**Vacuum lifter with rotating suction cups, for glass and metal sheet**

**Who needs it**
- Workshops of public transport operators and utilities, which load benches, saws and racks with sheet. One operator must lift a sheet, turn it and set it down.
- They buy by tender. Conformity must be documented, and wear parts must be common sizes that a fitter can change with hand tools.

**Load and use**
- Rated load 375 kg.
- Sheets from 1,500 x 800 to 3,000 x 2,000 mm, gripped centrally.
- Powered turning between flat and upright in 40 s or less. The rated sheet must end level and plumb.
- About 60 lifts a shift, indoors, 5 to 40 °C, with workshop dust.
- Most sheet is clean and dry. Some arrives wet or oiled and must be handled too.

**Safety**
- EN 13155. At the vacuum where the warning starts, holding force must be at least twice the load.
- After a power failure: immediate warning, and the sheet held for 5 minutes.
- No release by a single accidental movement.

**Fits**
- Hangs from a chain hoist; the smallest in use carry 630 kg. Own mass at most 150 kg.
- At most 1,800 mm from the hoist's attachment to the lifter's lowest edge.
- Supply at the hoist: 400 V, three phases, neutral and earth, with an IEC 60309 connector, 16 A, five poles.
- Between jobs it stands on the floor within 2,200 x 1,200 mm, with no weight on the cups.

**Business**
- 300 a year.
- Middle price: cost matters, but tenders are also judged on safety and upkeep.
- The maker is a lifting-gear firm with welding, machining, cutting, forming, sawing and coating. It has regular suppliers of castings, forgings, mouldings, springs, drives, pneumatics and switchgear.

---

## What the sheet asks of the lifter

The rated sheet weighs 375 x 9.81 = 3,679 N. Flat, it pulls straight off the cups. Upright, only friction holds it. The hardest case is about 27° from upright, where part of the weight also pulls off the cups; that sizes them. I take a friction of 0.5 for clean, dry sheet and set the warning at -60 kPa.

Upright is the worst case for tilting. The sheet then hangs 264 mm in front of the hinge: 3,679 x 0.264 = 971 N m. With the frame's share I estimate 1,070 N m. That takes the weight at the sheet's face. Glass of 3,000 x 2,000 mm and 375 kg is 25 mm thick, so its centre lies 12.5 mm farther out and adds 46 N m.

## Choices that set the layout

| Question | Option | At the limits | Result |
|---|---|---|---|
| Grip | four 250 mm cups | 4 x 2.76 kN x 0.5 / 3.68 kN = 1.5 | below 2, out |
| | six 250 mm cups | 2.25 upright, 2.01 at 27° | chosen |
| | eight 250 mm cups | 3.0 | two more cups and hoses than needed |
| Tilt | geared motor on the hinge | 1,070 N m at the shaft | 27 times the torque that a screw needs; too heavy a reducer |
| | screw on a lever | 40 N m at the screw | chosen |
| Balance | hook that travels | must move about 226 mm between empty and loaded | a second powered axis, out |
| | fixed hook, extra tilt | tilt range grows to 111.5° | chosen |

One cup seals on a 242 mm circle: 0.0460 m² x 60 kPa = 2.76 kN. The factors are for an upright sheet; at 27° they are divided by √(1 + 0.5²) = 1.12.

The 226 mm comes from the centres of mass. The empty lifter's lies 34 mm behind the hinge, and with an upright sheet it moves to (375 x 264 - 120 x 34) / 495 = 192 mm in front. I hang the hook over the empty centre and let the lifter lean, by an estimated 16° with the sheet upright and 5° the other way with it flat. The frame tilts from -16.5° to 95° against the hanger to make up for this.

## A frame that fits many sheets

A 60 x 60 x 4 beam carries three cross arms. The outer arms slide 300 mm inward and each cup 150 mm along its arm. Fully in, the lips fit a centred sheet of 1,360 x 690 mm. The beam is never drilled for the hinges or the lever: plates clamp round it.

The top beam of the hanger has the same section. Closed at both ends, it is also the main vacuum reservoir, 2,700 mm² x 564 mm = 1.5 L.

## The tilt drive

- **Need:** the lever is shortest, 73 mm, at the upright limit: 1,070 / 0.073 = 14.7 kN.
- **Motor and reducer:** 0.37 kW at 1,400 rpm gives 2.5 N m; x 20 x 0.79 = 40 N m.
- **Screw:** Tr32x6 at 39% gives 2π x 40 x 0.39 / 0.006 = 16.3 kN. I rate it at 16 kN.
- **Speed:** 70 rpm x 6 mm = 7 mm/s; the 233 mm stroke takes 33 s.
- **Holding:** the lead angle is 3.8°, so the screw locks itself and the motor has no brake.
- **Bearings:** two needle thrust bearings in the drive plates take the thrust, so the reducer's gears and bearings carry none of it; its case passes it from plate to plate.
- **Nut:** a steel safety nut rides unloaded under the bronze one, with 2 mm above and below. The gap shows wear.

The drive rocks on a pin across a 78 mm fork. At 25 mm the pin bends with 7,350 N x 39 mm / 1,516 mm³ = 189 MPa. A stalled motor gives twice the rated thrust and 412 MPa, against a yield of 650. A 20 mm pin would reach about 800 MPa and bend.

The same stall puts about 250 MPa into the top beam, so it is S355; S235 would yield.

## Cups that follow the sheet

Each cup swivels 10° on a ball and floats 12 mm each way on a sprung stem. Two opposed springs give 75 N/mm, so a flat rated sheet moves a stem by 613 / 75 = 8 mm, plus the cup's own weight. Both springs are set 14 mm short, so neither comes loose within the float. Loose washers take the springs and the stops, so the stems run in plain stock bushes; flanged ones of this size would be ours alone.

## Making 300 a year

Most pieces are cut from tube and plate, which needs no tooling. As drawn, the cups need a mould and the gasket a simple die.

| Pieces | Material | Process | What it asks of the shape |
|---|---|---|---|
| Both beams | S355 | sawn, drilled | clamp areas masked from paint |
| Arms, sleeves, legs, manifold | S235 | sawn, drilled | square tube; precision tube for the beam's sleeves |
| Clamp plates, uprights, lifting eye, lugs | S355 | laser; drive lug by plasma | flat outlines; bush seats finished after welding |
| Drive plates | S235 | laser, milled | seats for reducer and bearing |
| Handle rails | S235 | mandrel bending | one radius, two opposite bends |
| Pivot pins | 42CrMo4 | turned | a head and a tapped end |
| Bush of the drive's pin | phosphor bronze | turned | reamed bore, grease groove and hole |
| Stems, ball studs | C45 | turned | a key socket in one end |
| Ball housings | 11SMnPb30 | turned | socket cut from the open base |
| Cup back plates; clamp discs | S235; aluminium 5052 | laser | flat |
| Cups | NBR | moulded | mould parts at the lip's edge |
| Control box | DC01 | laser, bent | welded corners |
| Gasket | foam | die cut | one flat ring |

**Bought:** 1 t swivel hook, motor, worm reducer, screw with nuts, thrust bearings, plain bushes, vane pump, slide valve, filter, gauge, switchgear, pendant, knobs and fasteners.

## Vacuum, hoses and leads

Air runs from each cup through its own hose and shut-off cock to the manifold, then through filter, slide valve, top beam and check valve to the pump. A second, smaller reservoir branches off at the valve. The cup hoses are coiled, so the arms can slide.

The pump restarts at -70 kPa. If supply fails just before that, a loss of 10 kPa still leaves -60 kPa. A battery feeds the alarm. Through the main switch alone, it would fall silent when someone turned that off with a sheet still held. So a contact of the cups' vacuum switch feeds the alarm past the main switch, and opens only at -3 kPa, when the cups are all but empty.

To release, the operator lifts a sprung plunger and then pulls the valve's sleeve. The pendant's stop button cuts the tilt and leaves the pump holding.

## Assembly and service

1. Weld, leak-test and coat the hanger, reservoirs, sleeves and manifold.
2. Bolt the pump to its shelf on the hanger, then clamp the hanger, drive lug and eye to the top beam.
3. Build the drive and pin it under the beam.
4. Slide the arms on the main beam, bolt on its end plates, and clamp on hinges, lever and manifold.
5. Fit legs, holders and cups.
6. Pin the frame to the hanger and the push tube to the lever.
7. Fit the other vacuum parts and the control box, then hoses and leads; proof-test.

A cup comes off with four screws. Pins and bushes are separate wear parts, and the pivots have grease nipples. The bushes are a press fit, so an M16 threaded rod with a pusher and a sleeve for each of the two bush diameters must come with each lifter, to draw them out and in with a spanner. This tool isn't in the model yet.

## Check against the brief

- **375 kg at twice the load:** to be tested. On clean, dry sheet the sums give 2.01 at the worst angle, 2.25 upright and 4.5 flat, but cups that share the load unevenly would use up the margin at the worst angle. Each cup's share must be worked out, and the warning and the pump's restart set deeper if it falls short.
- **Wet or oiled sheet:** flat only. Upright is missed: at a friction of 0.2 the factor falls to 0.9. Swing-in ledges must carry the sheet's lower edge, and keep the upright tilt barred until they are set or a key is turned for clean, dry sheet; under tall sheets they break the 1,800 mm limit, so I must ask the buyer.
- **Sheet sizes:** met, from 1,360 x 690 to 3,000 x 2,000 mm.
- **Turning in 40 s:** met, 33 s.
- **Plumb and level:** missed for thick glass, otherwise to be tested. The rated sheet should hang plumb at -16.2°, only 0.3° inside the limit, and 25 mm glass adds about 0.6°. Level comes at about 95°, the limit itself. The ledges and longer rails shift the balance, so the tilt limits must be worked out anew.
- **60 lifts a shift:** to be tested. The nut travels about 28 m a shift.
- **5 minutes without power:** to be tested on every lifter.
- **Warning and two-action release:** met. The warning sounds when the supply fails, and also when the main switch is turned off with a sheet held; it then sounds all the way down to -3 kPa. There the six cups still carry 828 N, or 84 kg flat, so a light sheet can hang on in silence before it drops. At a loss of 10 kPa in 5 minutes that point comes 28 minutes after -60 kPa; the sheet must be set down well before. That silence stays open: a set point nearer zero, or a timer instead, is to be worked out.
- **150 kg:** estimated at 120 kg; fittings may take it past 130, and the ledges, longer rails and wider legs add to that. To be weighed.
- **1,800 mm height:** met only without the ledges, 1,561 mm upright and at most 1,620 mm in mid-turn.
- **Floor space:** to be checked with the telescoping rails. As drawn it takes 1,880 x 1,065 mm, lips 55 mm clear, but the rails must draw out by more than their present length of 595 mm. The legs stand only 320 mm apart front to back, so tipping is to be tested. Someone leaning on the handlebar could tip it, so the legs need a wider stance, still to be worked out.
- **Supply:** met but for the fuse, with a five-pole 16 A IEC 60309 inlet for 400 V and a draw of about 2 A. The lead's 1 mm² cores need a 10 A fuse at the hoist, which I must ask the buyer for.
- **630 kg hoist:** met, with 375 + 150 = 525 kg at the mass limit.
- **5 to 40 °C and dust:** to be tested.
- **EN 13155 documents:** to be completed with the proof test.
- **Wear parts and hand tools:** missed in part. Filter, hoses, fittings and all bushes but one are common sizes, and hand tools change them. The cups, their ball seats, the pivot pins and the grooved bush of the drive's pin are our own parts, and the drive's bronze nut is made to order. All must be catalogue parts: cups sealing on at least 242 mm, whose plate and screws are still to be worked out, pins as strong as ours, whose grease way is still to be worked out, a bush that is greased without a groove of ours, and a stock nut and ball seats, whose fit is still to be worked out.
- **300 a year:** not shown. The processes are those of the shop and its suppliers, but the hours for each lifter are to be worked out.
- **Price:** not costed.

Weak spots, all still open:
- The drive has only 9% in hand at the upright limit, where the lever is shortest. That rests on estimates, and 25 mm glass cuts it to 5%. The ledges' weight takes part of that; how much is still to be worked out, and with it a longer lever or a stronger motor.
- A 2,000 mm high sheet clears the lifting eye by 26 mm at that limit and by 5 mm at the hard stop. New tilt limits change both, so the eye's place must be checked with them.
- Laid flat, that sheet reaches about 450 mm past the handlebar, so the operator reaches over it. I can't accept that: in the turn the sheet's edge swings at the operator's legs. The rails must telescope, and free the tilt only with handlebar and pendant beyond that sweep: the edge comes 1,127 mm behind the hinge and the pendant starts at 508 mm, so at least 620 mm farther back, plus the ledges' depth.

I have yet to draw the ledges, the telescoping rails, the wider legs, the bush tool, and the catalogue cups, ball seats, pins, nut and last bush into the model that follows. All of them hold up its release.

design.py (build123d, millimetres) builds the pieces and their assembly, and ends with product, the parts list, where each made piece names the folder of its shop programs. Its other words: bodies: what moves as one, the first standing still; joins: how the copies of a body hold; joints: a tree, each at 0 in the pose drawn; stops: copies that meet at the end of a range; loops: pins that close a linkage; couples: gears, screws, belts and cables; springs: their two ends; cables: drawn only; order: each copy with the way it comes from, and how far; show: about six seconds of the product at work; stands: false if it is held, hung or bolted down; mounted: what a wall, door or bench holds; carries: the load of its use; yearly: how many are made in a year; spec: the ratings, loads, sizes and flows of such a product; drives: what moves each axis; tools: tool points with their payload; unit: two parts of one bought reducer or screw. Part 1 of 4:

FILE: design.py
"""Crane-hung vacuum sheet lifter: six swivelling cups on three cross arms, tilted through 90 degrees by a worm gear motor and a lead screw."""

import math
from functools import cache

from build123d import *


X, Y, Z = Vector(1, 0, 0), Vector(0, 1, 0), Vector(0, 0, 1)
ON_FLOOR = (Align.CENTER, Align.CENTER, Align.MIN)
SIDES = (-1, 1)

# Threads (major diameter, pitch) and clearance holes
G18, G14, G38 = (9.728, 0.907), (13.157, 1.337), (16.662, 1.337)  # ISO 228 pipe threads
COARSE = {4: 0.7, 5: 0.8, 6: 1, 8: 1.25, 10: 1.5, 12: 1.75, 16: 2}
CLEAR = {4: 4.5, 5: 5.5, 6: 6.6, 8: 9, 10: 11, 12: 13.5}
THREAD_LEAD_IN, SINK_D = 1.3, 13.5  # chamfer on an M12 end; countersink for ISO 10642 M6
WELD_NUTS = {8: (14, 6.5, 10.5), 10: (17, 8, 12.5)}  # DIN 929: across flats, height, and the hole that centres its collar
NIPPLE, NIPPLE_L, NIPPLE_TAP = (8, 1), 5.5, 8  # grease nipple DIN 71412: thread, its length, and the depth tapped for it

# Tubes: width, height, wall, corner radius. Walls
BEAM, ARM = 60, 40
BEAM_TUBE, BEAM_SLEEVE_TUBE = (BEAM, BEAM, 4, 6), (70, 70, 4.5, 7)
ARM_TUBE, LEG_TUBE, SLEEVE_TUBE = (ARM, ARM, 2.5, 5), (ARM, ARM, 2, 4), (50, 50, 4, 7)
RAIL_TUBE, MANIFOLD_TUBE = (20, 40, 2, 3), (22, 22, 2, 3)
# A side, between a sleeve and its tube. The beam and its sleeves are precision tube (EN 10305-5), and each length is gauged before it is cut.
PLAY, LEG_PLAY = 0.5, 1
PLATE, LUG, CAP = 12, 10, 3  # plate thicknesses
VENT = 3  # lets the air out of a closed tube while it is welded and stoved

# Skeleton
CUP_D, ROW_Z, BEAM_L = 250, 370, 1700
BEAM_Z = ROW_Z + CUP_D / 2
LEVER = 100  # the hinge lies so far above the beam, and the push tube so far in front of it
HINGE_Z, HANG_Y = BEAM_Z + LEVER, -LEVER
TOP_Z, TOP_L = BEAM_Z + 810, 564
UPRIGHT_X, DRIVE_X = 245, -92
# The lifter leans on its hook as the sheet swings out, so the frame tilts beyond upright and beyond flat. The switches end the travel at the
# limits, just past where the rated sheet hangs plumb and level; at the stops, the hinge clamps land on the uprights' heels or noses
UP_LIMIT, FLAT_LIMIT = -16.5, 95
UP_STOP, FLAT_STOP = -18, 98

# Clamp plates: width, length, bolt pitch across and along, bolt size
CLAMP, EYE_CLAMP, LEVER_CLAMP = (80, 100, 58, 72, 10), (96, 104, 70, 76, 12), (128, 108, 100, 80, 12)
# The plates clamp on bare steel. M10 is drawn to 25 N m and M12 to 40 N m above its lock nut's running torque, which the tubes' walls bear.
CLAMP_OUT, CLAMP_BOLT_L = BEAM / 2 + PLATE, 110
LEVER_KEY, LEVER_KEY_PLAY = (80, 20), 1  # the upper key lies on the beam and hands it the thrust; the play is all at the lower one

# Lifting eye and hook. The hook lies in the top of a slot, over the empty lifter's centre of mass. The crown is set back from the sheet: one that
# stands higher than the eye clears it by 26 mm at the upright limit and by 5 mm at the stop, with the lips seated. Side outline
EYE_HOLE, EYE_FOOT = Vector(66, 102), 84  # the centre of the slot's upper end, from the middle of the foot
EYE_SLOT_W, EYE_SLOT_L, EYE_SLOT_LEAN, EYE_R, EYE_SET_BACK = 30, 60, 30, 38, 11
HOOK_THROAT, HOOK_NECK, HOOK_SHANK_D, SUPPLY_LEAD = 22, 50, 20, 8
HOOK_Y, EYE_Z = HANG_Y + EYE_HOLE.X, TOP_Z + CLAMP_OUT + EYE_HOLE.Y
HOOK_Z = EYE_Z + EYE_SLOT_W / 2 + math.sqrt(HOOK_THROAT**2 - (PLATE / 2) ** 2)

# Pivots: heat-treated pins in pressed bronze bushes. Insides
PIVOT_D, BUSH_D, RUN_FIT, PRESS_FIT, LEAD_IN = 20, 24, 0.1, 0.05, 0.5  # a bush's bore closes by most of its press
PIN_RIM, PIN_HEAD_T = 4, 4  # how far a pin's head stands out round its shank, and its thickness
KEEPER, KEEPER_SCREW, KEEPER_DEPTH, END_PLAY = (32, 3), 8, 16, 1
GREASE_WAY, GREASE_HOLE = NIPPLE[0] - NIPPLE[1], 3  # from the nipple in a pin's head to the middle of its bush, or between its two
LUG_R = 26
HINGE_GAP, ROCK_GAP, FOOT_GAP = 16, 78, 52  # between the lugs of each fork
# The rock pin carries the screw's thrust in the middle of a wide fork, so it is thicker, and solid. It bends with 190 MPa under the rated sheet,
# 360 under twice that and 410 under a stalled motor; it yields at 650. Grease comes through the back of the drive lug to a groove in the bush;
ROCK_PIN_D, ROCK_BUSH_D, GREASE_GROOVE = 25, 30, (3.15, 0.5)  # the groove's width and depth

# Uprights, in (y, z) from the hinge. Side outline
UPRIGHT_W, UPRIGHT_KNEE, UPRIGHT_FILLET, UPRIGHT_CORNER = 90, 190, 40, 3
HEEL, NOSE, HEEL_ROOT = (50, 28), (-28, -62), 30  # ends of the two stop faces, along the hinge clamp's top; height at which the heel sets out
WINDOW_W, WINDOWS = 40, [(260, 325), (370, 525), (570, 650)]  # they save weight between the control box's screws
UPRIGHT_H = TOP_Z - CLAMP_OUT - HINGE_Z

# Handle
RAIL_Z, RAIL_Y = BEAM_Z + 312, -72
RAIL_ROOT, RAIL_RUN, RAIL_NOSE, RAIL_SPLAY, RAIL_BEND = 90, 400, 80, 12, 80
RAIL_X = UPRIGHT_X + PLATE / 2 + RAIL_TUBE[0] / 2
SPLAY = math.radians(RAIL_SPLAY)
RAIL_CORNER = RAIL_BEND * math.tan(SPLAY / 2)
RAIL_OUT = (RAIL_RUN + 2 * RAIL_CORNER) * math.sin(SPLAY)
RAIL_L = RAIL_ROOT + RAIL_NOSE + 2 * RAIL_CORNER + (RAIL_RUN + 2 * RAIL_CORNER) * math.cos(SPLAY)
BAR_D, BAR_WALL, BAR_L, BAR_SET_BACK, BAR_HOLE = 22, 2, 960, 22, 22.5
BAR_Y, BAR_Z, GRIP_L = RAIL_Y - RAIL_L + BAR_SET_BACK, RAIL_Z - (BAR_HOLE - BAR_D) / 2, 118
RAIL_VENT_Y, CROSS_VENT_X = 5 - RAIL_ROOT, 60
CROSS_Y = -490
CROSS_HALF = RAIL_X + (RAIL_Y - RAIL_ROOT - RAIL_CORNER - CROSS_Y) * math.tan(SPLAY) - RAIL_TUBE[0] / 2 / math.cos(SPLAY)
SOCKET_OUTSIDE, SOCKET_L, SOCKET_HOLE = 24.9, 36, 25
# The sensor under the slide valve faces the sleeve's outer rim at release. On hold the sleeve has left it, and no metal lies within 7 mm before it.
# Its place along the valve and its gap to the rim; length, width, height, thickness, bend and corner radius of its bracket
VALVE_SENSOR_AT, VALVE_SENSOR_GAP = 72, 1
SENSOR_BRACKET, SENSOR_BRACKET_T, SENSOR_BRACKET_R, SENSOR_BRACKET_CORNER = (106, 26, 26), 5, 5, 8
PENDANT, PENDANT_AT = (52, 64, 172), Vector(364, -540, RAIL_Z - 37)  # size; middle of its top
HOLSTER_T, HOLSTER_R, HOLSTER_H, HOLSTER_TONGUE, HOLSTER_HOLES = 3, 3, 50, 22, (-12, -38)

# Tilt drive, from the screw's axis at the height of the motor
MOTOR_Z, ROCK_Z = BEAM_Z + 625, BEAM_Z + 715
CENTRES, CASE_HALF, CASE_BACK, CASE_FRONT, CASE_SIDE = 50, 43, 60, 84, 60  # size 50 worm reducer
SPIGOT_D, HUB_HALF, OUTPUT_D = 70, 46, 25
FLANGE_D, FLANGE_PCD, FLANGE_SPIGOT, FLANGE_X, MOTOR_SHAFT_D = 160, 130, 110, 90, 14  # IEC 71 B5, on the reducer's long input bell
MOTOR_FLANGE_T, MOTOR_L, MOTOR_R = 9, 210, 66  # frame 71 at its catalogue size, without a brake
TIE_X, TIE_YS, TIE_L = 60, (CASE_BACK + 7, -CASE_FRONT - 7), 130
DRIVE_PLATE, DRIVE_PLATE_Y = (144, 184), (TIE_YS[0] + TIE_YS[1]) / 2
THRUST_D, THRUST_T, THRUST_POCKET, SPIGOT_DEPTH, SHAFT_HOLE = 42, 4, 43, 3.5, 28  # AXK 2542 with its washers
DRIVE_HALF = CASE_HALF + PLATE
DRIVE_LUG_T, DRIVE_LUG_R, ROCK_LUG_R = 20, 24, 26
STAY_AT, STAY_TUBE = (36, 15), (12, 1.5)
COLLAR_T, SHAFT_END, SHAFT_PITCH = 8, 9, 1.5
SHAFT_NUT_H, SHAFT_THREAD_L = 7, 10
KEY = (8, 7, 60, 4)  # DIN 6885 A: width, height, length, depth in the shaft
SHAFT_D, SPIGOT_SEAT = OUTPUT_D - 0.03, SPIGOT_D + 0.2
SCREW_D = 32  # thick enough to leave a shoulder round its journal
LEAD, SCREW_L, WORM_RATIO = 6, 324, 20
SCREW_SHOULDER = -DRIVE_HALF - COLLAR_T

# Push tube, from its foot pin
PUSH_D, PUSH_WALL, FOOT_R, FOOT_SHOULDER, FOOT_SPIGOT, FOOT_BEVEL = 50, 4, 26, 18, 4, 3
HEAD_D, HEAD_FROM, HEAD_TO, HEAD_SPIGOT, HEAD_BORE = 60, 210, 324, 5, 34
# The bronze nut carries the load. The steel safety nut rides free on the screw under it, with a gap above and below, and two dogs keep it from
# turning. The gap is gauged through the grease nipple's hole; when it has changed by 1 mm, the bronze nut is renewed
NUT_D, NUT_L, NUT_FLAT, SAFETY_BORE, SAFETY_L, SAFETY_GAP, SAFETY_PLAY = 44, 40, 1, 40, 16, 2, 0.5
DOG_W, DOG_H, DOG_PLAY = 8, 7, 0.1
HEAD_CAP_T, HEAD_CAP_BORE, HEAD_CAP_PCD, HEAD_CAP_SCREW, HEAD_CAP_SCREWS = 8, SCREW_D + 1, 52, 4, 6

# Pump shelf, second reservoir and limit switches
SHELF_Z, SHELF_L, SHELF_W, SHELF_T, SHELF_R, SHELF_DROP = BEAM_Z + 348, 142, 136, 5, 5, 30
PUMP_AT, PUMP_RISE, PUMP_FEET = Vector(88, -142, SHELF_Z), 54, [(x, y) for x in (30, 88) for y in (-56, 56)]
PUMP_PORT, PUMP_LEAD = Vector(-27, 30, 106), Vector(104, -54, PUMP_RISE)
POT_D, POT_WALL, POT_L, POT_Z = 100, 3, 68, BEAM_Z + 240
POT_X = UPRIGHT_X - PLATE / 2 - POT_D / 2
BOSS_D, BOSS_H, BOSS_PILOT, BOSS_HOLE = 20, 11, (15.8, 2), 16
TOP_PORTS, TOP_PORT_RISE = (122, 160), 12
SENSOR_R, SENSOR_X, SENSOR_L, SENSOR_D, SENSOR_HOLE = 45, 190, 44, 12, 12.5
FLAG_X, FLAG_T, FLAG_FOOT, FLAG_R, VANE_X = 172, 5, 40, 14, 192
SENSOR_SLOT = 2

# Control box, from the middle of its back; its cover faces +x
BOX_W, BOX_H, BOX_D, BOX_T, BOX_R, BOX_LIP = 280, 320, 115, 1.5, 1.5, 18
BOX_AT = Vector(UPRIGHT_X + PLATE / 2, -150, BEAM_Z + 547)
GASKET_T, GASKET_FREE, COVER_RIM, COVER_PLAY = 2, 3, 16, 1
COVER_SPACER = 7  # the cover is drawn down on four spacers, which set the gasket's squeeze
COVER_SCREWS = [(s * (BOX_W / 2 - 11), v) for s in SIDES for v in (-130, 130)]
BOX_PADS, BOX_PAD, BOX_PAD_HOLES = [(25, v) for v in (-100, 100)], (44, 70), (-11, 11)  # plates that stiffen the back under its screws
BOX_SCREWS = [(u + offset, v) for offset in BOX_PAD_HOLES for u, v in BOX_PADS]
PANEL, PANEL_U, PANEL_STAND = (214, 260, 2), 11, 12
PANEL_SCREWS = [(PANEL_U + u, v) for u in (-95, 95) for v in (-46, 46)]
DIN_ROWS, DIN_L, DIN_HOLES = [(26, 92), (26, 0), (-4, -92)], 184, (-70, 70)  # the upper two leave 33 mm behind the lamps for their wires
LAMP_DEPTH, LAMP_VS, LAMP_HOLE = 50, (91, 21, -49), 22.5
INLET_AT, INLET_HOLE, INLET_FLANGE, INLET_SCREWS = (-98, 50), 56, 75, 60
# Size and place of the glands: pendant, tilt motor, pump, three sensors, two sensing hoses
GLANDS = [(25, -82, 38), (16, -50, 36), (16, -17, 36), (12, 28, 24), (12, 5, 24), (12, -112, 24), (12, 35, 45), (12, 58, 45)]
BUZZER_AT, MAIN_SWITCH_U = (20, 80), 66.5  # the main switch, along the top rail, has its handle on the cover
CLINCH_HOLE, STANDOFF_HOLE, EARTH_STUD = 5.4, 7.1, (4, 12)
PANEL_STUD, SHELL_STUD, COVER_STUD = (-30, -46), (-112, -118), (-106, 0)  # earth studs

# Cross arms, sleeves and legs
BEAM_SLEEVE_L, SLEEVE_L, ARM_L = 70, 44, 840
ARM_X = (-(BEAM_L - BEAM_SLEEVE_L) / 2, 40, (BEAM_L - BEAM_SLEEVE_L) / 2)
ARM_Y = BEAM_SLEEVE_TUBE[0] / 2 + ARM / 2
ARM_TRAVEL, CUP_TRAVEL = 300, 150
STOP_PIN, STOP_PROUD = 6, 5  # spring pins through both walls, standing out on one side
BEAM_STOP_X = BEAM_L / 2 - BEAM_SLEEVE_L - ARM_TRAVEL - STOP_PIN / 2
# A pin on each side keeps the middle arm in its place, where its upper stem swings between the pump and the push tube
BEAM_STOPS = [s * BEAM_STOP_X for s in SIDES] + [ARM_X[1] + s * ((BEAM_SLEEVE_L + STOP_PIN) / 2 + PLAY) for s in SIDES]
# Two U-bolts clamp a holder's plate to the back of its arm. At 5 N m a nut they press with 12 kN; an upright sheet pries the farther one with
# 1.5 kN of its 6 kN, and pulls along the arm with 0.6 kN. Stop pins back them up.
HOLDER_H, HOLDER_T, HOLDER_NOSE, HOLDER_PITCH, HOLDER_BOLT = 64, 8, 24, 42, (6, ARM)
ARM_STOP_OUT, ARM_STOP_IN = ROW_Z + (HOLDER_H + STOP_PIN) / 2, ROW_Z - CUP_TRAVEL - (HOLDER_H + STOP_PIN) / 2
END_PLATE_T, END_STUD = 5, 10
BIG_KNOB, SMALL_KNOB = (10, 35, 44, 22), (8, 20, 22, 15)  # thread, stud length, head diameter and height
LEG_Z, LEG_L, LEG_SLEEVE_L, LEG_CAP_L, LEG_PIN_AT, LEG_PIN_D, LEG_PIN_HOLE = 72, 315, 105, 18, 60, 8, 8.5
LEG_Y = ARM_Y - SLEEVE_TUBE[0] / 2 + LEG_SLEEVE_L  # far end of the leg and of its sleeve
# To park, the cups are laid flat and set outermost, and the legs are drawn out, where they pass behind the manifold, and then spread. The lips
# then clear the floor by 55 mm. A spring pin through each leg ends its travel
LEG_TRAVEL = 185
LEG_STOP_AT = LEG_SLEEVE_L + LEG_TRAVEL + STOP_PIN / 2
LEG_SPREAD = ARM_STOP_IN - (SLEEVE_L + STOP_PIN) / 2 - LEG_Z

# Manifold
MANIFOLD_L, MANIFOLD_DROP, STRAP_X, STRAP_W, STRAP_T = 1014, 108, 357, 22, 5
MANIFOLD_PORTS = (-490, -414, 90, -85, 490, 414)  # one for each cup
MANIFOLD_OUTLET, FILTER_TURN = -40, 22  # both ends of the thick hose stand clear of the lower middle cup's stem
STRAP_ENDS, STRAP_KNEE, STRAP_CRANK, STRAP_R = (56, -MANIFOLD_DROP - 26), -62, 34, 5  # cranked toward the operator
MANIFOLD_AT = Vector(0, (BEAM - MANIFOLD_TUBE[0]) / 2 - STRAP_CRANK, BEAM_Z - MANIFOLD_DROP)
U_BOLTS = [(6, BEAM, 0, 0), (5, MANIFOLD_TUBE[0], -MANIFOLD_DROP, STRAP_CRANK)]  # thread, the tube that it holds, height, and the strap's crank there

# Cups, along the stem from the plane of the lips
LIP_Y, CUP_H, CUP_WEB = 270, 38, 6
CUP_SHOULDER_R, CUP_SHOULDER_Z, CUP_STEP = 103, 29, 2  # the step where the cup's back ends and its skirt begins
BACK_D, BACK_T, DISC_D, DISC_T = 160, 6, 150, PLATE
CUP_SCREW_R, CUP_PORT_R, CUP_PORT_HOLE, SCREEN_D = 65, 57, 8.5, 12
# The screws' shoulders set the squeeze of the cup's beads to 17%, and stretch their holes in the rubber by 11%
BEAD, PORT_BEAD_R, RIM_BEAD_R = 1.2, 7, 73.5
SHOULDER_D, SHOULDER_HOLE, SHOULDER_SEAL, CUP_SCREW = 8, 8.5, 7.2, (6, 11)
HOUSING_D, HOUSING_BASE, HOUSING_H, HOUSING_TOP, HOUSING_PCD = 60, 17, 30, 40, 45
BALL_D, BALL_PLAY, MOUTH_D, NECK_D, SEAT_FLOOR, SEAT_T = 30, 0.1, 23, 18, 3, 7
HOUSING_Z = CUP_H + BACK_T
BALL_Z = HOUSING_Z + SEAT_FLOOR + BALL_D / 2
NECK_SLOPE, SEAT_D, SEAT_HOLE = 4, BALL_D - 0.1, 6
STUD_COLLAR, STUD_THREAD = (22, 22, 38), (12, 20)  # from the ball's centre: diameter, from, to; thread and length
GUIDE_D, GUIDE_WALL, GUIDE_L, GUIDE_WASHER, GUIDE_BUSH_L = 30, 4, 110, (34, 2), 20
GUIDE_HOLE = GUIDE_D + 0.4
# The two opposed springs give 75 N/mm together: the rated sheet takes 9 of the 12 mm of float, and the stop is met at 1.4 times the rating.
SPRING_D, SPRING_WIRE, SPRING_L, SPRING_FREE, SPRING_COILS = 33, 5, 70, 84, 7.5
FLOAT, SWIVEL = 12, 10
STEM_FROM = BALL_Z + STUD_COLLAR[2]
GUIDE_FROM = HOUSING_Z + HOUSING_H + SPRING_L + GUIDE_WASHER[1]
STEM_TO = GUIDE_FROM + GUIDE_L + GUIDE_WASHER[1] + SPRING_L
STEM_THREAD, STUD_RELIEF, STEM_TAP_DEPTH = (12, 24), (9.4, 3.15), 26
KEY_SOCKET, KEY_PILOT = (6, 6), (6.2, 8)  # a key in the ball and one in the stem's end hold both while they are tightened
SPRING_SEAT = (GUIDE_WASHER[0], 3)
# The stem's collar ends its travel inward. A tube, which the nut clamps on the stem's step, ends it outward
STEM_COLLAR_L, STOP_TUBE, STOP_L = GUIDE_FROM - GUIDE_WASHER[1] - FLOAT - STEM_FROM, (22, 3.5), SPRING_L - FLOAT
STEM_STEP = (14.6, STOP_L - 2)
STEM_OFFSET = 40  # from the middle of the arm
# Arm, row, side of the arm, angle of the port
CUPS = [(0, 1, 1, -30), (0, -1, 1, 48), (1, 1, -1, 50), (1, -1, -1, 160), (2, 1, 1, 205), (2, -1, -1, 204)]


def at(point, z=Z, x=None):
    """The place whose origin, z axis and x axis are these."""
    return Plane(origin=point, z_dir=z, x_dir=x or (X if abs(Vector(z).X) < 0.9 else Y)).location


def on_circle(radius, count, start):
    return [(radius * math.cos(a), radius * math.sin(a)) for a in (math.radians(start + 360 * k / count) for k in range(count))]


def tangent(point, centre, radius, side):
    """Where a line from this point touches a circle, on one side or the other."""
    ray = point - centre
    return centre + ray.normalized().rotate(Axis.Z, side * math.degrees(math.acos(radius / ray.length))) * radius


def tilted(y, z, tilt):
    """Where a point of the frame lies at this tilt; both are measured from the hinge, toward the sheet and up."""
    return Vector(y, z).rotate(Axis.Z, -tilt)


def box_section(tube, plane=Plane.XY):
    width, height, wall, corner = tube
    with BuildSketch(plane) as section:
        RectangleRounded(width, height, corner)
        RectangleRounded(width - 2 * wall, height - 2 * wall, corner - wall, mode=Mode.SUBTRACT)
    return section.sketch


def half_section(*points):
    """What a turned piece is revolved from: corners as (radius, z)."""
    with BuildSketch(Plane.XZ) as section:
        with BuildLine():
            Polyline(*points, close=True)
        make_face()
    return section.sketch


def hexagon(across_flats, z=0):
    with BuildSketch(Plane.XY.offset(z)) as section:
        RegularPolygon(across_flats / 2, 6, major_radius=False)
    return section.sketch


def bent_strip(corners, thickness, radius, plane):
    """The section of folded sheet whose mid-plane runs through these corners."""
    with BuildSketch(plane) as section:
        with BuildLine():
            FilletPolyline(*corners, radius=radius + thickness / 2)
        trace(line_width=thickness)
    return section.sketch


def mouths(part, d):
    """The edges at both ends of a bore."""
    return part.edges().filter_by(GeomType.CIRCLE).filter_by(lambda edge: abs(2 * edge.radius - d) < 0.01 and edge.is_closed)


def drilled(d, depth):
    """A blind drilled hole as a solid, down from z = 0."""
    with BuildPart() as hole:
        revolve(half_section((0, 0), (d / 2, 0), (d / 2, -depth), (0, -depth - d / 2 / math.tan(math.radians(59)))), Axis.Z)
    return hole.part


def key_socket():
    """A hexagon broached into a drilled pilot, as a solid, down from z = 0."""
    across_flats, depth = KEY_SOCKET
    with BuildPart() as socket:
        add(drilled(*KEY_PILOT))
        extrude(hexagon(across_flats), amount=-depth)
    return socket.part


def tapped(d, depth):
    """A blind tapped hole as a solid, down from z = 0; the drill goes two pitches further."""
    core, further = d - COARSE[d], depth + 2 * COARSE[d]
    with BuildPart() as hole:
        revolve(half_section((0, 0), (d / 2, 0), (d / 2, -depth), (core / 2, -depth), (core / 2, -further),
                             (0, -further - core / 2 / math.tan(math.radians(59)))), Axis.Z)
    return hole.part


# ---------------------------------------------------------------- plates and tubes of several uses

def clamp_holes(clamp):
    return [(u * clamp[2] / 2, v * clamp[3] / 2) for u in SIDES for v in SIDES]


def make_clamp_plate(clamp=CLAMP):
    with BuildPart() as plate:
        with BuildSketch():
            RectangleRounded(clamp[0], clamp[1], 4)
            with Locations(*clamp_holes(clamp)):
                Circle(CLEAR[clamp[4]] / 2, mode=Mode.SUBTRACT)
        extrude(amount=PLATE)
    return plate.part


def make_eye_plate():
    return make_clamp_plate(EYE_CLAMP)


def make_lever_plate():
    return make_clamp_plate(LEVER_CLAMP)


def make_lever_key():
    with BuildPart() as key:
        with BuildSketch():
            RectangleRounded(*LEVER_KEY, 2)
        extrude(amount=PLATE)
    return key.part


def tube_cap(tube, thickness=CAP):
    """Stands back from the tube's outside by half a wall, which leaves a corner for the weld."""
    width, height, wall, corner = tube
    with BuildPart() as cap:
        with BuildSketch():
            RectangleRounded(width - wall, height - wall, corner - wall / 2)
        extrude(amount=thickness)
    return cap.part


def round_tube(d, wall, length):
    with BuildPart() as tube:
        with BuildSketch():
            Circle(d / 2)
            Circle(d / 2 - wall, mode=Mode.SUBTRACT)
        extrude(amount=length)
    return tube.part


def lug(radius, reach, foot, bore, thickness):
    """A lug round its bore at the origin; its foot is at y = -reach."""
    lean = math.atan2(foot / 2, reach) - math.asin(radius / math.hypot(foot / 2, reach))
    flank = (radius * math.cos(lean), radius * math.sin(lean))
    with BuildPart() as plate:
        with BuildSketch():
            with BuildLine():
                Polyline((-flank[0], flank[1]), (-foot / 2, -reach), (foot / 2, -reach), flank)
                ThreePointArc(flank, (0, radius), (-flank[0], flank[1]))
            make_face()
            Circle(bore / 2, mode=Mode.SUBTRACT)
        extrude(amount=thickness)
        chamfer(mouths(plate, bore), LEAD_IN)
    return plate.part


def make_port_boss():
    pilot, pilot_l = BOSS_PILOT
    with BuildPart() as boss:
        revolve(half_section((G14[0] / 2, -pilot_l), (pilot / 2, -pilot_l), (pilot / 2, 0), (BOSS_D / 2, 0), (BOSS_D / 2, BOSS_H - 0.5),
                             (BOSS_D / 2 - 0.5, BOSS_H), (G14[0] / 2, BOSS_H)), Axis.Z)
    return boss.part


# ---------------------------------------------------------------- pivots

def pin_length(gap):
    return gap + 2 * LUG + END_PLAY


def grease_depth(gap):
    return PIN_HEAD_T + LUG + (gap + GREASE_HOLE + 1) / 2


def pivot_pin(d, gap):
    """The head bears on z = 0 and the shank points to +z; the keeper's screw goes into its end."""
    r, head, length = (d - RUN_FIT) / 2, d / 2 + PIN_RIM, pin_length(gap)
    with BuildPart() as pin:
        revolve(half_section((0, -PIN_HEAD_T), (head - 0.5, -PIN_HEAD_T), (head, 0.5 - PIN_HEAD_T), (head, 0), (r, 0), (r, length - 1),
                             (r - 1, length), (0, length)), Axis.Z)
        with Locations((0, 0, length)):
            add(tapped(KEEPER_SCREW, KEEPER_DEPTH), mode=Mode.SUBTRACT)
    return pin.part


def greased_pin(gap):
    """A grease nipple goes into its head."""
    with BuildPart() as pin:
        add(pivot_pin(PIVOT_D, gap))
        with Locations(at((0, 0, -PIN_HEAD_T), -Z)):
            add(drilled(GREASE_WAY, grease_depth(gap)), mode=Mode.SUBTRACT)
            Hole(NIPPLE[0] / 2, NIPPLE_TAP)
        with Locations(at((PIVOT_D / 2, 0, LUG + gap / 2), X)):
            Hole(GREASE_HOLE / 2, PIVOT_D)
    return pin.part


def make_hinge_pin():
    return greased_pin(HINGE_GAP)


def make_rock_pin():
    return pivot_pin(ROCK_PIN_D, ROCK_GAP)


def make_foot_pin():
    return greased_pin(FOOT_GAP)


def washer(d, bore, thickness):
    with BuildPart() as ring:
        with BuildSketch():
            Circle(d / 2)
            Circle(bore / 2, mode=Mode.SUBTRACT)
        extrude(amount=thickness)
    return ring.part


def make_keeper():
    return washer(KEEPER[0], CLEAR[KEEPER_SCREW], KEEPER[1])


# All but the rock bush are stock sizes. The foot has two, and its grease comes in between them
BUSH_LENGTHS = {"hinge": HINGE_GAP - 1, "rock": DRIVE_LUG_T, "foot": GUIDE_BUSH_L}


def plain_bush(length, bore=PIVOT_D, seat=BUSH_D):
    inner, outer = bore / 2, (seat + PRESS_FIT) / 2
    with BuildPart() as bush:
        revolve(half_section((inner, 0), (outer - 0.5, 0), (outer, 0.5), (outer, length - 0.5), (outer - 0.5, length), (inner, length)), Axis.Z)
        chamfer(mouths(bush, bore), LEAD_IN)
    return bush.part


def make_hinge_bush():
    return plain_bush(BUSH_LENGTHS["hinge"])


def make_rock_bush():
    """It is pressed in with its hole, on +x, toward the lug's grease nipple."""
    length, (width, depth) = BUSH_LENGTHS["rock"], GREASE_GROOVE
    with BuildPart() as bush:
        add(plain_bush(length, ROCK_PIN_D, ROCK_BUSH_D))
        with Locations((0, 0, length / 2)):
            Cylinder(ROCK_PIN_D / 2 + depth, width, mode=Mode.SUBTRACT)
        with Locations(at((ROCK_BUSH_D, 0, length / 2), X)):
            Hole(GREASE_HOLE / 2, ROCK_BUSH_D)
    return bush.part


def make_foot_bush():
    return plain_bush(BUSH_LENGTHS["foot"])


ROCK_SPACER, ROCK_SPACER_L = (30, 2), (ROCK_GAP - DRIVE_LUG_T) / 2 - PLAY


def make_rock_spacer():
    return round_tube(*ROCK_SPACER, ROCK_SPACER_L)


# ---------------------------------------------------------------- hanger

def make_top_beam():
    """Closed at both ends, it is the main vacuum reservoir."""
    with BuildPart() as beam:
        extrude(box_section(BEAM_TUBE, Plane.YZ), amount=TOP_L / 2, both=True)
        with Locations(*[at((x, -BEAM / 2, TOP_PORT_RISE), -Y) for x in TOP_PORTS]):
            Hole(BOSS_HOLE / 2, 2 * BEAM_TUBE[2])
    return beam.part


def make_top_beam_cap():
    return tube_cap(BEAM_TUBE)


def make_lifting_eye():
    """x runs toward the sheet and y up, from the middle of its foot."""
    feet, crown = [side * EYE_FOOT / 2 * X for side in SIDES], EYE_HOLE - EYE_SET_BACK * X
    near, far = (tangent(foot, crown, EYE_R, side) for foot, side in zip(feet, SIDES))
    slot_middle = EYE_HOLE - (EYE_SLOT_L - EYE_SLOT_W) / 2 * Y.rotate(Axis.Z, -EYE_SLOT_LEAN)
    with BuildPart() as eye:
        with BuildSketch():
            with BuildLine():
                Polyline(near, *feet, far)
                ThreePointArc(far, crown + EYE_R * Y, near)
            make_face()
            with Locations(slot_middle):
                SlotOverall(EYE_SLOT_L, EYE_SLOT_W, rotation=90 - EYE_SLOT_LEAN, mode=Mode.SUBTRACT)
        extrude(amount=PLATE)
    return eye.part


UPRIGHT_TAPS = [(BOX_AT.Y + u, BOX_AT.Z + v - HINGE_Z) for u, v in BOX_SCREWS]


def upright(taps):
    """x runs toward the sheet and y up, from the hinge. The crank clears the beam when the cups lie flat."""
    front, back, knee, hinge = HANG_Y - UPRIGHT_W / 2, HANG_Y + UPRIGHT_W / 2, UPRIGHT_KNEE + UPRIGHT_W / 3, Vector()
    heel = [tilted(y, CLAMP_OUT - LEVER, UP_STOP) for y in HEEL]
    nose = [tilted(y, CLAMP_OUT - LEVER, FLAT_STOP) for y in NOSE]
    first, last = tangent(nose[0], hinge, LUG_R, 1), tangent(heel[1], hinge, LUG_R, -1)
    bends = [(front, UPRIGHT_KNEE), (back, knee), (LUG_R, knee + back - LUG_R), (LUG_R, HEEL_ROOT)]
    with BuildPart() as plate:
        with BuildSketch() as outline:
            with BuildLine():
                Polyline(first, *nose, bends[0], (front, UPRIGHT_H), (back, UPRIGHT_H), *bends[1:], *heel, last)
                RadiusArc(last, first, LUG_R)
            make_face()
            for corners, radius in ((bends, UPRIGHT_FILLET), (heel + nose, UPRIGHT_CORNER)):
                fillet([outline.vertices().sort_by_distance(corner)[0] for corner in corners], radius)
            Circle(BUSH_D / 2, mode=Mode.SUBTRACT)
            for low, high in WINDOWS:
                with Locations((HANG_Y, (low + high) / 2)):
                    SlotOverall(high - low, WINDOW_W, rotation=90, mode=Mode.SUBTRACT)
            if taps:
                with Locations(*taps):
                    Circle(6 / 2, mode=Mode.SUBTRACT)  # M6, for the control box
        extrude(amount=PLATE)
        chamfer(mouths(plate, BUSH_D), LEAD_IN)
    return plate.part


def make_left_upright():
    return upright([])


def make_right_upright():
    return upright(UPRIGHT_TAPS)


def make_handle_rail():
    """Starts at the origin toward -y and steps out toward +x."""
    with BuildPart() as rail:
        with BuildLine() as path:
            FilletPolyline((0, 0), (0, -RAIL_ROOT - RAIL_CORNER), (RAIL_OUT, RAIL_NOSE + RAIL_CORNER - RAIL_L), (RAIL_OUT, -RAIL_L), radius=RAIL_BEND)
        sweep(box_section(RAIL_TUBE, Plane.XZ), path=path.wire())
        with Locations(at((RAIL_OUT + RAIL_TUBE[0], BAR_SET_BACK - RAIL_L, 0), X)):
            Hole(BAR_HOLE / 2, 2 * RAIL_TUBE[0])
        with Locations(at((-RAIL_TUBE[0] / 2, RAIL_VENT_Y, 0), -X)):
            Hole(VENT / 2, 2 * RAIL_TUBE[2])
    return rail.part


def make_rail_cap():
    return tube_cap(RAIL_TUBE)


def make_cross_tube():
    with BuildPart() as tube:
        extrude(box_section(RAIL_TUBE, Plane.YZ), amount=CROSS_HALF + RAIL_TUBE[0], both=True)
        for side in SIDES:
            split(bisect_by=Plane((side * CROSS_HALF, 0, 0), z_dir=(side * math.cos(SPLAY), math.sin(SPLAY), 0)), keep=Keep.BOTTOM)
        with Locations(at((0, -RAIL_TUBE[0], 0), -Y)):
            Hole(SOCKET_HOLE / 2, 2 * RAIL_TUBE[0])
        with Locations(at((CROSS_VENT_X, 0, -RAIL_TUBE[1] / 2), -Z)):
            Hole(VENT / 2, 2 * RAIL_TUBE[2])
    return tube.part


def make_handlebar():
    return round_tube(BAR_D, BAR_WALL, BAR_L)


def make_valve_socket():
    # G3/8 right through: the slide valve screws into its front, the gauge tee into its back
    r = SOCKET_OUTSIDE / 2
    with BuildPart() as socket:
        revolve(half_section((G38[0] / 2, 0), (r - 0.5, 0), (r, 0.5), (r, SOCKET_L - 0.5), (r - 0.5, SOCKET_L), (G38[0] / 2, SOCKET_L)), Axis.Z)
    return socket.part


SENSOR_BRACKET_HOLE = SENSOR_BRACKET_T / 2 + SOCKET_L / 2 + VALVE_SENSOR_AT


def make_sensor_bracket():
    """Its underside is z = 0, and its flange rises at x = 0 to be welded under the cross tube."""
    (length, width, height), mid = SENSOR_BRACKET, SENSOR_BRACKET_T / 2
    with BuildPart() as bracket:
        extrude(bent_strip([(length, mid), (mid, mid), (mid, height)], SENSOR_BRACKET_T, SENSOR_BRACKET_R, Plane.XZ), amount=width / 2, both=True)
        fillet(bracket.edges().filter_by(Axis.Z).group_by(Axis.X)[-1], SENSOR_BRACKET_CORNER)
        with Locations((SENSOR_BRACKET_HOLE, 0, SENSOR_BRACKET_T)):
            Hole(SENSOR_HOLE / 2, SENSOR_BRACKET_T)
    return bracket.part


HOLSTER_HALF, HOLSTER_LEG = PENDANT[1] / 2 + 1 + HOLSTER_T, PENDANT[0] + HOLSTER_T
HOLSTER_RISE = RAIL_Z - RAIL_TUBE[1] / 2 - PENDANT_AT.Z


def make_pendant_bracket():
    """A U round the pendant's head: the web lies on z = 0, y is up, and it rises with shorter legs to be welded under the rail."""
    mid, half = HOLSTER_T / 2, HOLSTER_HALF - HOLSTER_T / 2
    with BuildPart() as bracket:
        for leg, height, way in ((HOLSTER_LEG, HOLSTER_H, -Y), (HOLSTER_TONGUE, HOLSTER_RISE, Y)):
            extrude(bent_strip([(-half, leg), (-half, mid), (half, mid), (half, leg)], HOLSTER_T, HOLSTER_R, Plane.XZ), amount=height, dir=way)
        with Locations(*[(0, v, HOLSTER_T) for v in HOLSTER_HOLES]):
            Hole(CLEAR[4] / 2, HOLSTER_T)
    return bracket.part


SHELF_X = UPRIGHT_X - PLATE / 2
SHELF_HOLES = [(SHELF_X - PUMP_AT.X - x, y) for x, y in PUMP_FEET]


def make_pump_shelf():
    """Its top is z = 0 and its flange rises at x = 0; it is fitted upside down."""
    mid = SHELF_T / 2
    with BuildPart() as shelf:
        extrude(bent_strip([(SHELF_L, mid), (mid, mid), (mid, SHELF_DROP)], SHELF_T, SHELF_R, Plane.XZ), amount=SHELF_W / 2, both=True)
        with Locations(*[(x, y, SHELF_T) for x, y in SHELF_HOLES]):
            Hole(CLEAR[6] / 2, SHELF_T)
    return shelf.part


def make_pot_lid():
    with BuildPart() as lid:
        Cylinder((POT_D - POT_WALL) / 2, CAP, align=ON_FLOOR)
    return lid.part


POT_PORT_Z = 40


def make_pot_shell():
    with BuildPart() as shell:
        add(round_tube(POT_D, POT_WALL, POT_L))
        with Locations(*[at((0, s * POT_D / 2, POT_PORT_Z), s * Y) for s in SIDES]):
            Hole(BOSS_HOLE / 2, 3 * POT_WALL)
    return shell.part


def make_switch_vane():
    """x toward the sheet and y up, from the hinge."""
    # Its two radial edges meet the rear switch at the upright limit and the front one at the flat limit
    top, inner, outer = POT_Z - CAP - HINGE_Z, SENSOR_R - 18, SENSOR_R + 18
    with BuildPart() as vane:
        with BuildSketch():
            with BuildLine():
                Line((HANG_Y + 40, top), (HANG_Y - 10, top))
                FilletPolyline((HANG_Y - 10, top), (HANG_Y - 10, top - 30), *[tilted(-r, 0, FLAT_LIMIT) for r in (outer, inner)],
                               *[tilted(r, 0, UP_LIMIT) for r in (inner, outer)], (outer - 10, outer), (HANG_Y + 50, top - 10), (HANG_Y + 40, top),
                               radius=4)
            make_face()
        extrude(amount=CAP)
    return vane.part


# ---------------------------------------------------------------- control box: x across, y up, z out of its back

def box_corners():
    half, mid = (BOX_W - BOX_T) / 2, BOX_T / 2
    return [(BOX_LIP - BOX_W / 2, BOX_D - mid), (-half, BOX_D - mid), (-half, mid), (half, mid), (half, BOX_D - mid),
            (BOX_W / 2 - BOX_LIP, BOX_D - mid)]


SHELL_H = BOX_H - 2 * BOX_T


def make_box_shell():
    with BuildPart() as shell:
        extrude(bent_strip(box_corners(), BOX_T, BOX_R, Plane.XZ), amount=SHELL_H / 2, both=True)
        with Locations(*[(u, v, BOX_T) for u, v in BOX_SCREWS]):
            Hole(CLEAR[6] / 2, BOX_T)
        with Locations(*[(u, v, BOX_T) for u, v in PANEL_SCREWS]):
            Hole(STANDOFF_HOLE / 2, BOX_T)
        with Locations(*[(u, v, BOX_D) for u, v in COVER_SCREWS]):
            Hole(CLINCH_HOLE / 2, BOX_T)
        with Locations(*[at((-BOX_W / 2, v, LAMP_DEPTH), -X) for v in LAMP_VS]):
            Hole(LAMP_HOLE / 2, BOX_T)
        with Locations((*SHELL_STUD, BOX_T)):
            Hole(EARTH_STUD[0] / 2, BOX_T)
    return shell.part


def make_box_pad():
    with BuildPart() as pad:
        with BuildSketch():
            RectangleRounded(*BOX_PAD, 4)
            with Locations(*[(u, 0) for u in BOX_PAD_HOLES]):
                Circle(CLEAR[6] / 2, mode=Mode.SUBTRACT)
        extrude(amount=CAP)
    return pad.part


END_LIP_W = BOX_W - 2 * BOX_LIP - 1
BOX_TOP_HOLES = [(INLET_HOLE, *INLET_AT)] + [(CLINCH_HOLE, INLET_AT[0] + u * INLET_SCREWS / 2, INLET_AT[1] + v * INLET_SCREWS / 2) for u in SIDES
                                             for v in SIDES]
BOX_FLOOR_HOLES = [(size + 0.5, -u, w) for size, u, w in GLANDS] + [(LAMP_HOLE, -BUZZER_AT[0], BUZZER_AT[1])]


def box_end(holes):
    """Its outside is z = 0, y runs out from the box's back, and its lip rises between the shell's lips."""
    mid, bend = BOX_T / 2, BOX_R + BOX_T
    with BuildPart() as end:
        with BuildSketch() as plate:
            Rectangle(BOX_W, BOX_D, align=(Align.CENTER, Align.MIN))
            fillet(plate.vertices(), bend)
            with Locations((0, BOX_D - bend - BOX_T)):
                Rectangle(END_LIP_W + 2 * BOX_T, 2 * bend, align=(Align.CENTER, Align.MIN), mode=Mode.SUBTRACT)
        extrude(amount=BOX_T)
        extrude(bent_strip([(BOX_D - 3 * bend, mid), (BOX_D - mid, mid), (BOX_D - mid, BOX_LIP)], BOX_T, BOX_R, Plane.YZ), amount=END_LIP_W / 2,
                both=True)
        for d, u, w in holes:
            with Locations((u, w, BOX_T)):
                Hole(d / 2, BOX_T)
    return end.part


def make_box_top():
    return box_end(BOX_TOP_HOLES)


def make_box_floor():
    return box_end(BOX_FLOOR_HOLES)


COVER = (BOX_W + 2 * (COVER_PLAY + BOX_T), BOX_H + 2 * (COVER_PLAY + BOX_T))
COVER_RELIEF, COVER_HOLE = BOX_R + BOX_T + 0.5, (DIN_ROWS[0][0] + MAIN_SWITCH_U, -DIN_ROWS[0][1])


def make_box_cover():
    """A shallow tray whose outside is z = 0."""
    mid = BOX_T / 2
    with BuildPart() as cover:
        for plane, span, length in ((Plane.XZ, *COVER), (Plane.YZ, *reversed(COVER))):
            half = span / 2 - mid
            extrude(bent_strip([(-half, COVER_RIM), (-half, mid), (half, mid), (half, COVER_RIM)], BOX_T, BOX_R, plane),
                    amount=length / 2 - COVER_RELIEF, both=True)
        with Locations(*[(u, v, BOX_T) for u, v in COVER_SCREWS]):
            Hole(CLEAR[4] / 2, BOX_T)
        with Locations((*COVER_STUD, BOX_T)):
            Hole(EARTH_STUD[0] / 2, BOX_T)
        with Locations((*COVER_HOLE, BOX_T)):
            Hole(LAMP_HOLE / 2, BOX_T)  # for the main switch's handle
    return cover.part


GASKET, GASKET_WINDOW = (BOX_W - 2, BOX_H - 2, 3), (BOX_W - 2 * BOX_LIP, BOX_H - 2 * BOX_LIP, 3)
GASKET_HOLE = COVER_SPACER + 0.5


def make_box_gasket():
    with BuildPart() as gasket:
        with BuildSketch():
            RectangleRounded(*GASKET)
            RectangleRounded(*GASKET_WINDOW, mode=Mode.SUBTRACT)
            with Locations(*COVER_SCREWS):
                Circle(GASKET_HOLE / 2, mode=Mode.SUBTRACT)
        extrude(amount=GASKET_FREE)
    return gasket.part


RAIL_SCREWS = [(u + offset, v) for u, v in DIN_ROWS for offset in DIN_HOLES]


def make_mounting_panel():
    with BuildPart() as panel:
        with BuildSketch():
            with Locations((PANEL_U, 0)):
                RectangleRounded(PANEL[0], PANEL[1], 3)
            with Locations(*PANEL_SCREWS):
                Circle(CLEAR[4] / 2, mode=Mode.SUBTRACT)
            with Locations(*RAIL_SCREWS):
                Circle(CLINCH_HOLE / 2, mode=Mode.SUBTRACT)
            with Locations(PANEL_STUD):
                Circle(EARTH_STUD[0] / 2, mode=Mode.SUBTRACT)
        extrude(amount=PANEL[2])
    return panel.part


# ---------------------------------------------------------------- tilt drive

TIE_HOLES = [(s * TIE_X, y) for s in SIDES for y in TIE_YS]


def make_drive_plate():
    """z = 0 lies on the reducer and takes its spigot; the thrust bearing sits in the other face."""
    with BuildPart() as plate:
        with BuildSketch():
            with Locations((0, DRIVE_PLATE_Y)):
                RectangleRounded(*DRIVE_PLATE, 4)
            with Locations(*TIE_HOLES):
                Circle(CLEAR[10] / 2, mode=Mode.SUBTRACT)
            Circle(SHAFT_HOLE / 2, mode=Mode.SUBTRACT)
        extrude(amount=PLATE)
        Cylinder(SPIGOT_SEAT / 2, SPIGOT_DEPTH, align=ON_FLOOR, mode=Mode.SUBTRACT)
        with Locations((0, 0, PLATE)):
            Hole(THRUST_POCKET / 2, THRUST_T)
        chamfer([mouths(plate, SPIGOT_SEAT).sort_by(Axis.Z)[0], mouths(plate, THRUST_POCKET).sort_by(Axis.Z)[-1]], LEAD_IN)
    return plate.part


def make_drive_lug():
    with BuildPart() as plate:
        add(lug(DRIVE_LUG_R, TOP_Z - CLAMP_OUT - ROCK_Z, 2 * DRIVE_LUG_R, ROCK_BUSH_D, DRIVE_LUG_T))
        with Locations(at((-DRIVE_LUG_R, 0, DRIVE_LUG_T / 2), -X)):
            Hole(NIPPLE[0] / 2, DRIVE_LUG_R)  # M8 x 1 for the grease nipple
    return plate.part


def make_rock_lug():
    # x toward the sheet and y up, from the rock pin. Side outline
    foot, top, back = MOTOR_Z + DRIVE_HALF - ROCK_Z, STAY_AT[1] + 14, STAY_AT[0] + 14
    with BuildPart() as plate:
        with BuildSketch() as outline:
            with BuildLine():
                Polyline((-ROCK_LUG_R - 16, foot), (back, foot), (back, top), (-ROCK_LUG_R, top), close=True)
            make_face()
            fillet(outline.vertices().group_by(Axis.Y)[-1], 10)
            Circle(ROCK_PIN_D / 2, mode=Mode.SUBTRACT)
            with Locations(STAY_AT):
                Circle(CLEAR[8] / 2, mode=Mode.SUBTRACT)
        extrude(amount=LUG)
        chamfer(mouths(plate, ROCK_PIN_D), LEAD_IN)
    return plate.part


def make_stay_tube():
    return round_tube(*STAY_TUBE, ROCK_GAP)


def make_thrust_collar():
    # Stands on the screw's shoulder, and backs the lower thrust bearing over its whole width
    with BuildPart() as collar:
        add(washer(THRUST_D, OUTPUT_D, COLLAR_T))
        chamfer(mouths(collar, OUTPUT_D), LEAD_IN)
    return collar.part


PUSH_SPIGOT = PUSH_D - 2 * PUSH_WALL - 0.4


def make_push_foot():
    """The bevel takes the weld, which is dressed flush to pass between the lugs."""
    r, spigot, top = PUSH_D / 2, PUSH_SPIGOT / 2, FOOT_SHOULDER + FOOT_SPIGOT
    with BuildPart() as foot:
        revolve(half_section((0, -FOOT_R), (r - 1, -FOOT_R), (r, 1 - FOOT_R), (r, FOOT_SHOULDER - FOOT_BEVEL), (r - FOOT_BEVEL, FOOT_SHOULDER),
                             (spigot, FOOT_SHOULDER), (spigot, top - 1), (spigot - 1, top), (0, top)), Axis.Z)
        with Locations(at((PUSH_D, 0, 0), X)):
            Hole(BUSH_D / 2, 2 * PUSH_D)
    return foot.part


def make_push_tube():
    return round_tube(PUSH_D, PUSH_WALL, HEAD_FROM - FOOT_SHOULDER)


NUT_SEAT = HEAD_TO - NUT_L
SAFETY_Z = NUT_SEAT - SAFETY_GAP - SAFETY_L
SAFETY_SEAT = SAFETY_Z - SAFETY_GAP  # catches the safety nut if the bronze thread strips
NUT_LOCK_Z, GREASE_Z = HEAD_TO - NUT_L / 2, NUT_SEAT - SAFETY_GAP / 2
HEAD_CAP_HOLES = on_circle(HEAD_CAP_PCD / 2, HEAD_CAP_SCREWS, 0)
HEAD_CAP_TAP = 12


def make_nut_housing():
    spigot, foot = PUSH_SPIGOT / 2, HEAD_FROM - HEAD_SPIGOT
    with BuildPart() as housing:
        revolve(half_section((HEAD_BORE / 2, foot), (spigot - 1, foot), (spigot, foot + 1), (spigot, HEAD_FROM), (HEAD_D / 2 - 1, HEAD_FROM),
                             (HEAD_D / 2, HEAD_FROM + 1), (HEAD_D / 2, HEAD_TO),
                             (NUT_D / 2 + 0.5, HEAD_TO), (NUT_D / 2, HEAD_TO - 0.5), (NUT_D / 2, NUT_SEAT), (SAFETY_BORE / 2, NUT_SEAT),
                             (SAFETY_BORE / 2, SAFETY_SEAT), (HEAD_BORE / 2, SAFETY_SEAT)), Axis.Z)
        with Locations(*[(x, y, HEAD_TO) for x, y in HEAD_CAP_HOLES]):
            add(tapped(HEAD_CAP_SCREW, HEAD_CAP_TAP), mode=Mode.SUBTRACT)
        with Locations(*[at((0, HEAD_D / 2, z), Y) for z in (NUT_LOCK_Z, GREASE_Z)]):
            Hole(8 / 2, HEAD_D / 2)  # M8 for the set screw, M8 x 1 for the grease nipple
    return housing.part


def make_nut_cap():
    with BuildPart() as cap:
        add(washer(HEAD_D, HEAD_CAP_BORE, HEAD_CAP_T))
        with Locations(*[(x, y, HEAD_CAP_T) for x, y in HEAD_CAP_HOLES]):
            Hole(CLEAR[HEAD_CAP_SCREW] / 2, HEAD_CAP_T)
    return cap.part


# ---------------------------------------------------------------- tilting frame

def make_main_beam():
    with BuildPart() as beam:
        extrude(box_section(BEAM_TUBE, Plane.YZ), amount=BEAM_L / 2 - LUG, both=True)
        with Locations(*[at((x, BEAM / 2, 0), Y) for x in BEAM_STOPS]):
            Hole(STOP_PIN / 2, BEAM)
    return beam.part


def make_beam_cap():
    # Tapped for the end stud. Its weld is dressed flush, so that the sleeves pass
    with BuildPart() as cap:
        add(tube_cap(BEAM_TUBE, LUG))
        with Locations((0, 0, LUG)):
            Hole(END_STUD / 2, LUG)
    return cap.part


def make_end_plate():
    with BuildPart() as plate:
        with BuildSketch():
            RectangleRounded(*[side - 2 * PLAY for side in BEAM_SLEEVE_TUBE[:2]], BEAM_SLEEVE_TUBE[3])
            Circle(CLEAR[END_STUD] / 2, mode=Mode.SUBTRACT)
        extrude(amount=END_PLATE_T)
    return plate.part


def make_frame_lug():
    """Two on each hinge clamp and two on the lever clamp."""
    return lug(LUG_R, LEVER - CLAMP_OUT, 2 * LUG_R, PIVOT_D, LUG)


def make_switch_bracket():
    """x toward the sheet and y up, from the hinge; its foot stands on the beam."""
    foot = BEAM / 2 - LEVER
    with BuildPart() as bracket:
        with BuildSketch():
            RectangleRounded(2 * (SENSOR_R + FLAG_R), 2 * FLAG_R + SENSOR_SLOT, FLAG_R - 2)
            Rectangle(FLAG_FOOT, -foot, align=(Align.CENTER, Align.MAX))
            with Locations(*[(s * SENSOR_R, 0) for s in SIDES]):
                SlotCenterToCenter(SENSOR_SLOT, SENSOR_HOLE, rotation=90, mode=Mode.SUBTRACT)
        extrude(amount=FLAG_T)
    return bracket.part

def sleeve(tube, length, screw):
    """Along z, with the hole for its knob's weld nut in the +x wall."""
    with BuildPart() as part:
        extrude(box_section(tube), amount=length / 2, both=True)
        with Locations(at((tube[0] / 2, 0, 0), X)):
            Hole(WELD_NUTS[screw][2] / 2, 2 * tube[2])
    return part.part


def make_beam_sleeve():
    return sleeve(BEAM_SLEEVE_TUBE, BEAM_SLEEVE_L, BIG_KNOB[0])


def make_arm_sleeve():
    return sleeve(SLEEVE_TUBE, SLEEVE_L, SMALL_KNOB[0])


ARM_STOPS = [s * z for z in (ARM_STOP_OUT, ARM_STOP_IN) for s in (1, -1)]


def make_cross_arm():
    with BuildPart() as arm:
        extrude(box_section(ARM_TUBE), amount=ARM_L / 2, both=True)
        with Locations(*[at((0, ARM / 2, z), Y) for z in ARM_STOPS]):
            Hole(STOP_PIN / 2, ARM)
    return arm.part


def u_bolt_half(d, tube):
    """Half the span of a U-bolt's legs."""
    return (tube + d + 1) / 2


HOLDER_HOLES = [(u * u_bolt_half(*HOLDER_BOLT) - STEM_OFFSET, v * HOLDER_PITCH / 2) for v in SIDES for u in SIDES]


def make_holder_plate():
    """Round the guide tube, which is welded through it; z = 0 lies on the arm, at -x."""
    with BuildPart() as plate:
        with BuildSketch() as outline:
            with Locations((HOLDER_NOSE, 0)):
                Rectangle(HOLDER_NOSE + STEM_OFFSET + HOLDER_H / 2 + 3, HOLDER_H, align=(Align.MAX, Align.CENTER))
            fillet(outline.vertices().group_by(Axis.X)[-1], HOLDER_NOSE)
            fillet(outline.vertices().group_by(Axis.X)[0], 4)
            Circle(GUIDE_HOLE / 2, mode=Mode.SUBTRACT)
            with Locations(*HOLDER_HOLES):
                Circle(CLEAR[HOLDER_BOLT[0]] / 2, mode=Mode.SUBTRACT)
        extrude(amount=HOLDER_T)
    return plate.part


def make_arm_cap():
    return tube_cap(ARM_TUBE)


def pinned_tube(tube, length, holes):
    with BuildPart() as part:
        extrude(box_section(tube), amount=length)
        with Locations(*[at((tube[0] / 2, 0, z), X) for z in holes]):
            Hole(LEG_PIN_HOLE / 2, tube[0])
    return part.part


def make_leg_sleeve():
    return pinned_tube(SLEEVE_TUBE, LEG_SLEEVE_L, [LEG_PIN_AT])


def make_leg():
    with BuildPart() as leg:
        add(pinned_tube(LEG_TUBE, LEG_L, [LEG_PIN_AT, LEG_PIN_AT + LEG_TRAVEL]))
        with Locations(at((0, ARM / 2, LEG_STOP_AT), Y)):
            Hole(STOP_PIN / 2, ARM)
    return leg.part


def make_leg_foot():
    with BuildPart() as foot:
        with BuildSketch():
            RectangleRounded(*SLEEVE_TUBE[:2], SLEEVE_TUBE[3])
        extrude(amount=END_PLATE_T)
    return foot.part


def make_manifold():
    half = MANIFOLD_TUBE[0] / 2
    with BuildPart() as tube:
        extrude(box_section(MANIFOLD_TUBE, Plane.YZ), amount=MANIFOLD_L / 2, both=True)
        with Locations(*[at((x, -half, 0), -Y) for x in MANIFOLD_PORTS], at((MANIFOLD_OUTLET, 0, -half), -Z)):
            Hole(BOSS_HOLE / 2, 2 * MANIFOLD_TUBE[2])
    return tube.part


def make_manifold_cap():
    return tube_cap(MANIFOLD_TUBE)


STRAP_HOLES = [(d, height + s * u_bolt_half(d, tube), crank) for d, tube, height, crank in U_BOLTS for s in SIDES]


def make_manifold_strap():
    """y is up, from the middle of the beam, and z toward the operator."""
    (top, bottom), mid = STRAP_ENDS, STRAP_T / 2
    with BuildPart() as strap:
        extrude(bent_strip([(top, mid), (STRAP_KNEE, mid), (STRAP_KNEE, STRAP_CRANK + mid), (bottom, STRAP_CRANK + mid)], STRAP_T, STRAP_R, Plane.YZ),
                amount=STRAP_W / 2, both=True)
        ends = strap.edges().filter_by(Axis.Z).group_by(Axis.Y)
        fillet(ends[0] + ends[-1], 4)
        for d, y, crank in STRAP_HOLES:
            with Locations((0, y, crank + STRAP_T)):
                Hole(CLEAR[d] / 2, STRAP_T)
    return strap.part


# ---------------------------------------------------------------- cups: z runs along the stem, the live port lies on +x

CUP_SCREWS, CUP_PORTS, HOUSING_SCREWS = on_circle(CUP_SCREW_R, 4, 45), on_circle(CUP_PORT_R, 2, 0), on_circle(HOUSING_PCD / 2, 3, 90)
HOUSING_TAP = 12


def bead(radius):
    """A sealing bead as moulded, before the back plate flattens it."""
    with BuildPart() as ring:
        revolve(half_section((radius - BEAD, 0), (radius + BEAD, 0), (radius + BEAD / 2, BEAD), (radius - BEAD / 2, BEAD)), Axis.Z)
    return ring.part
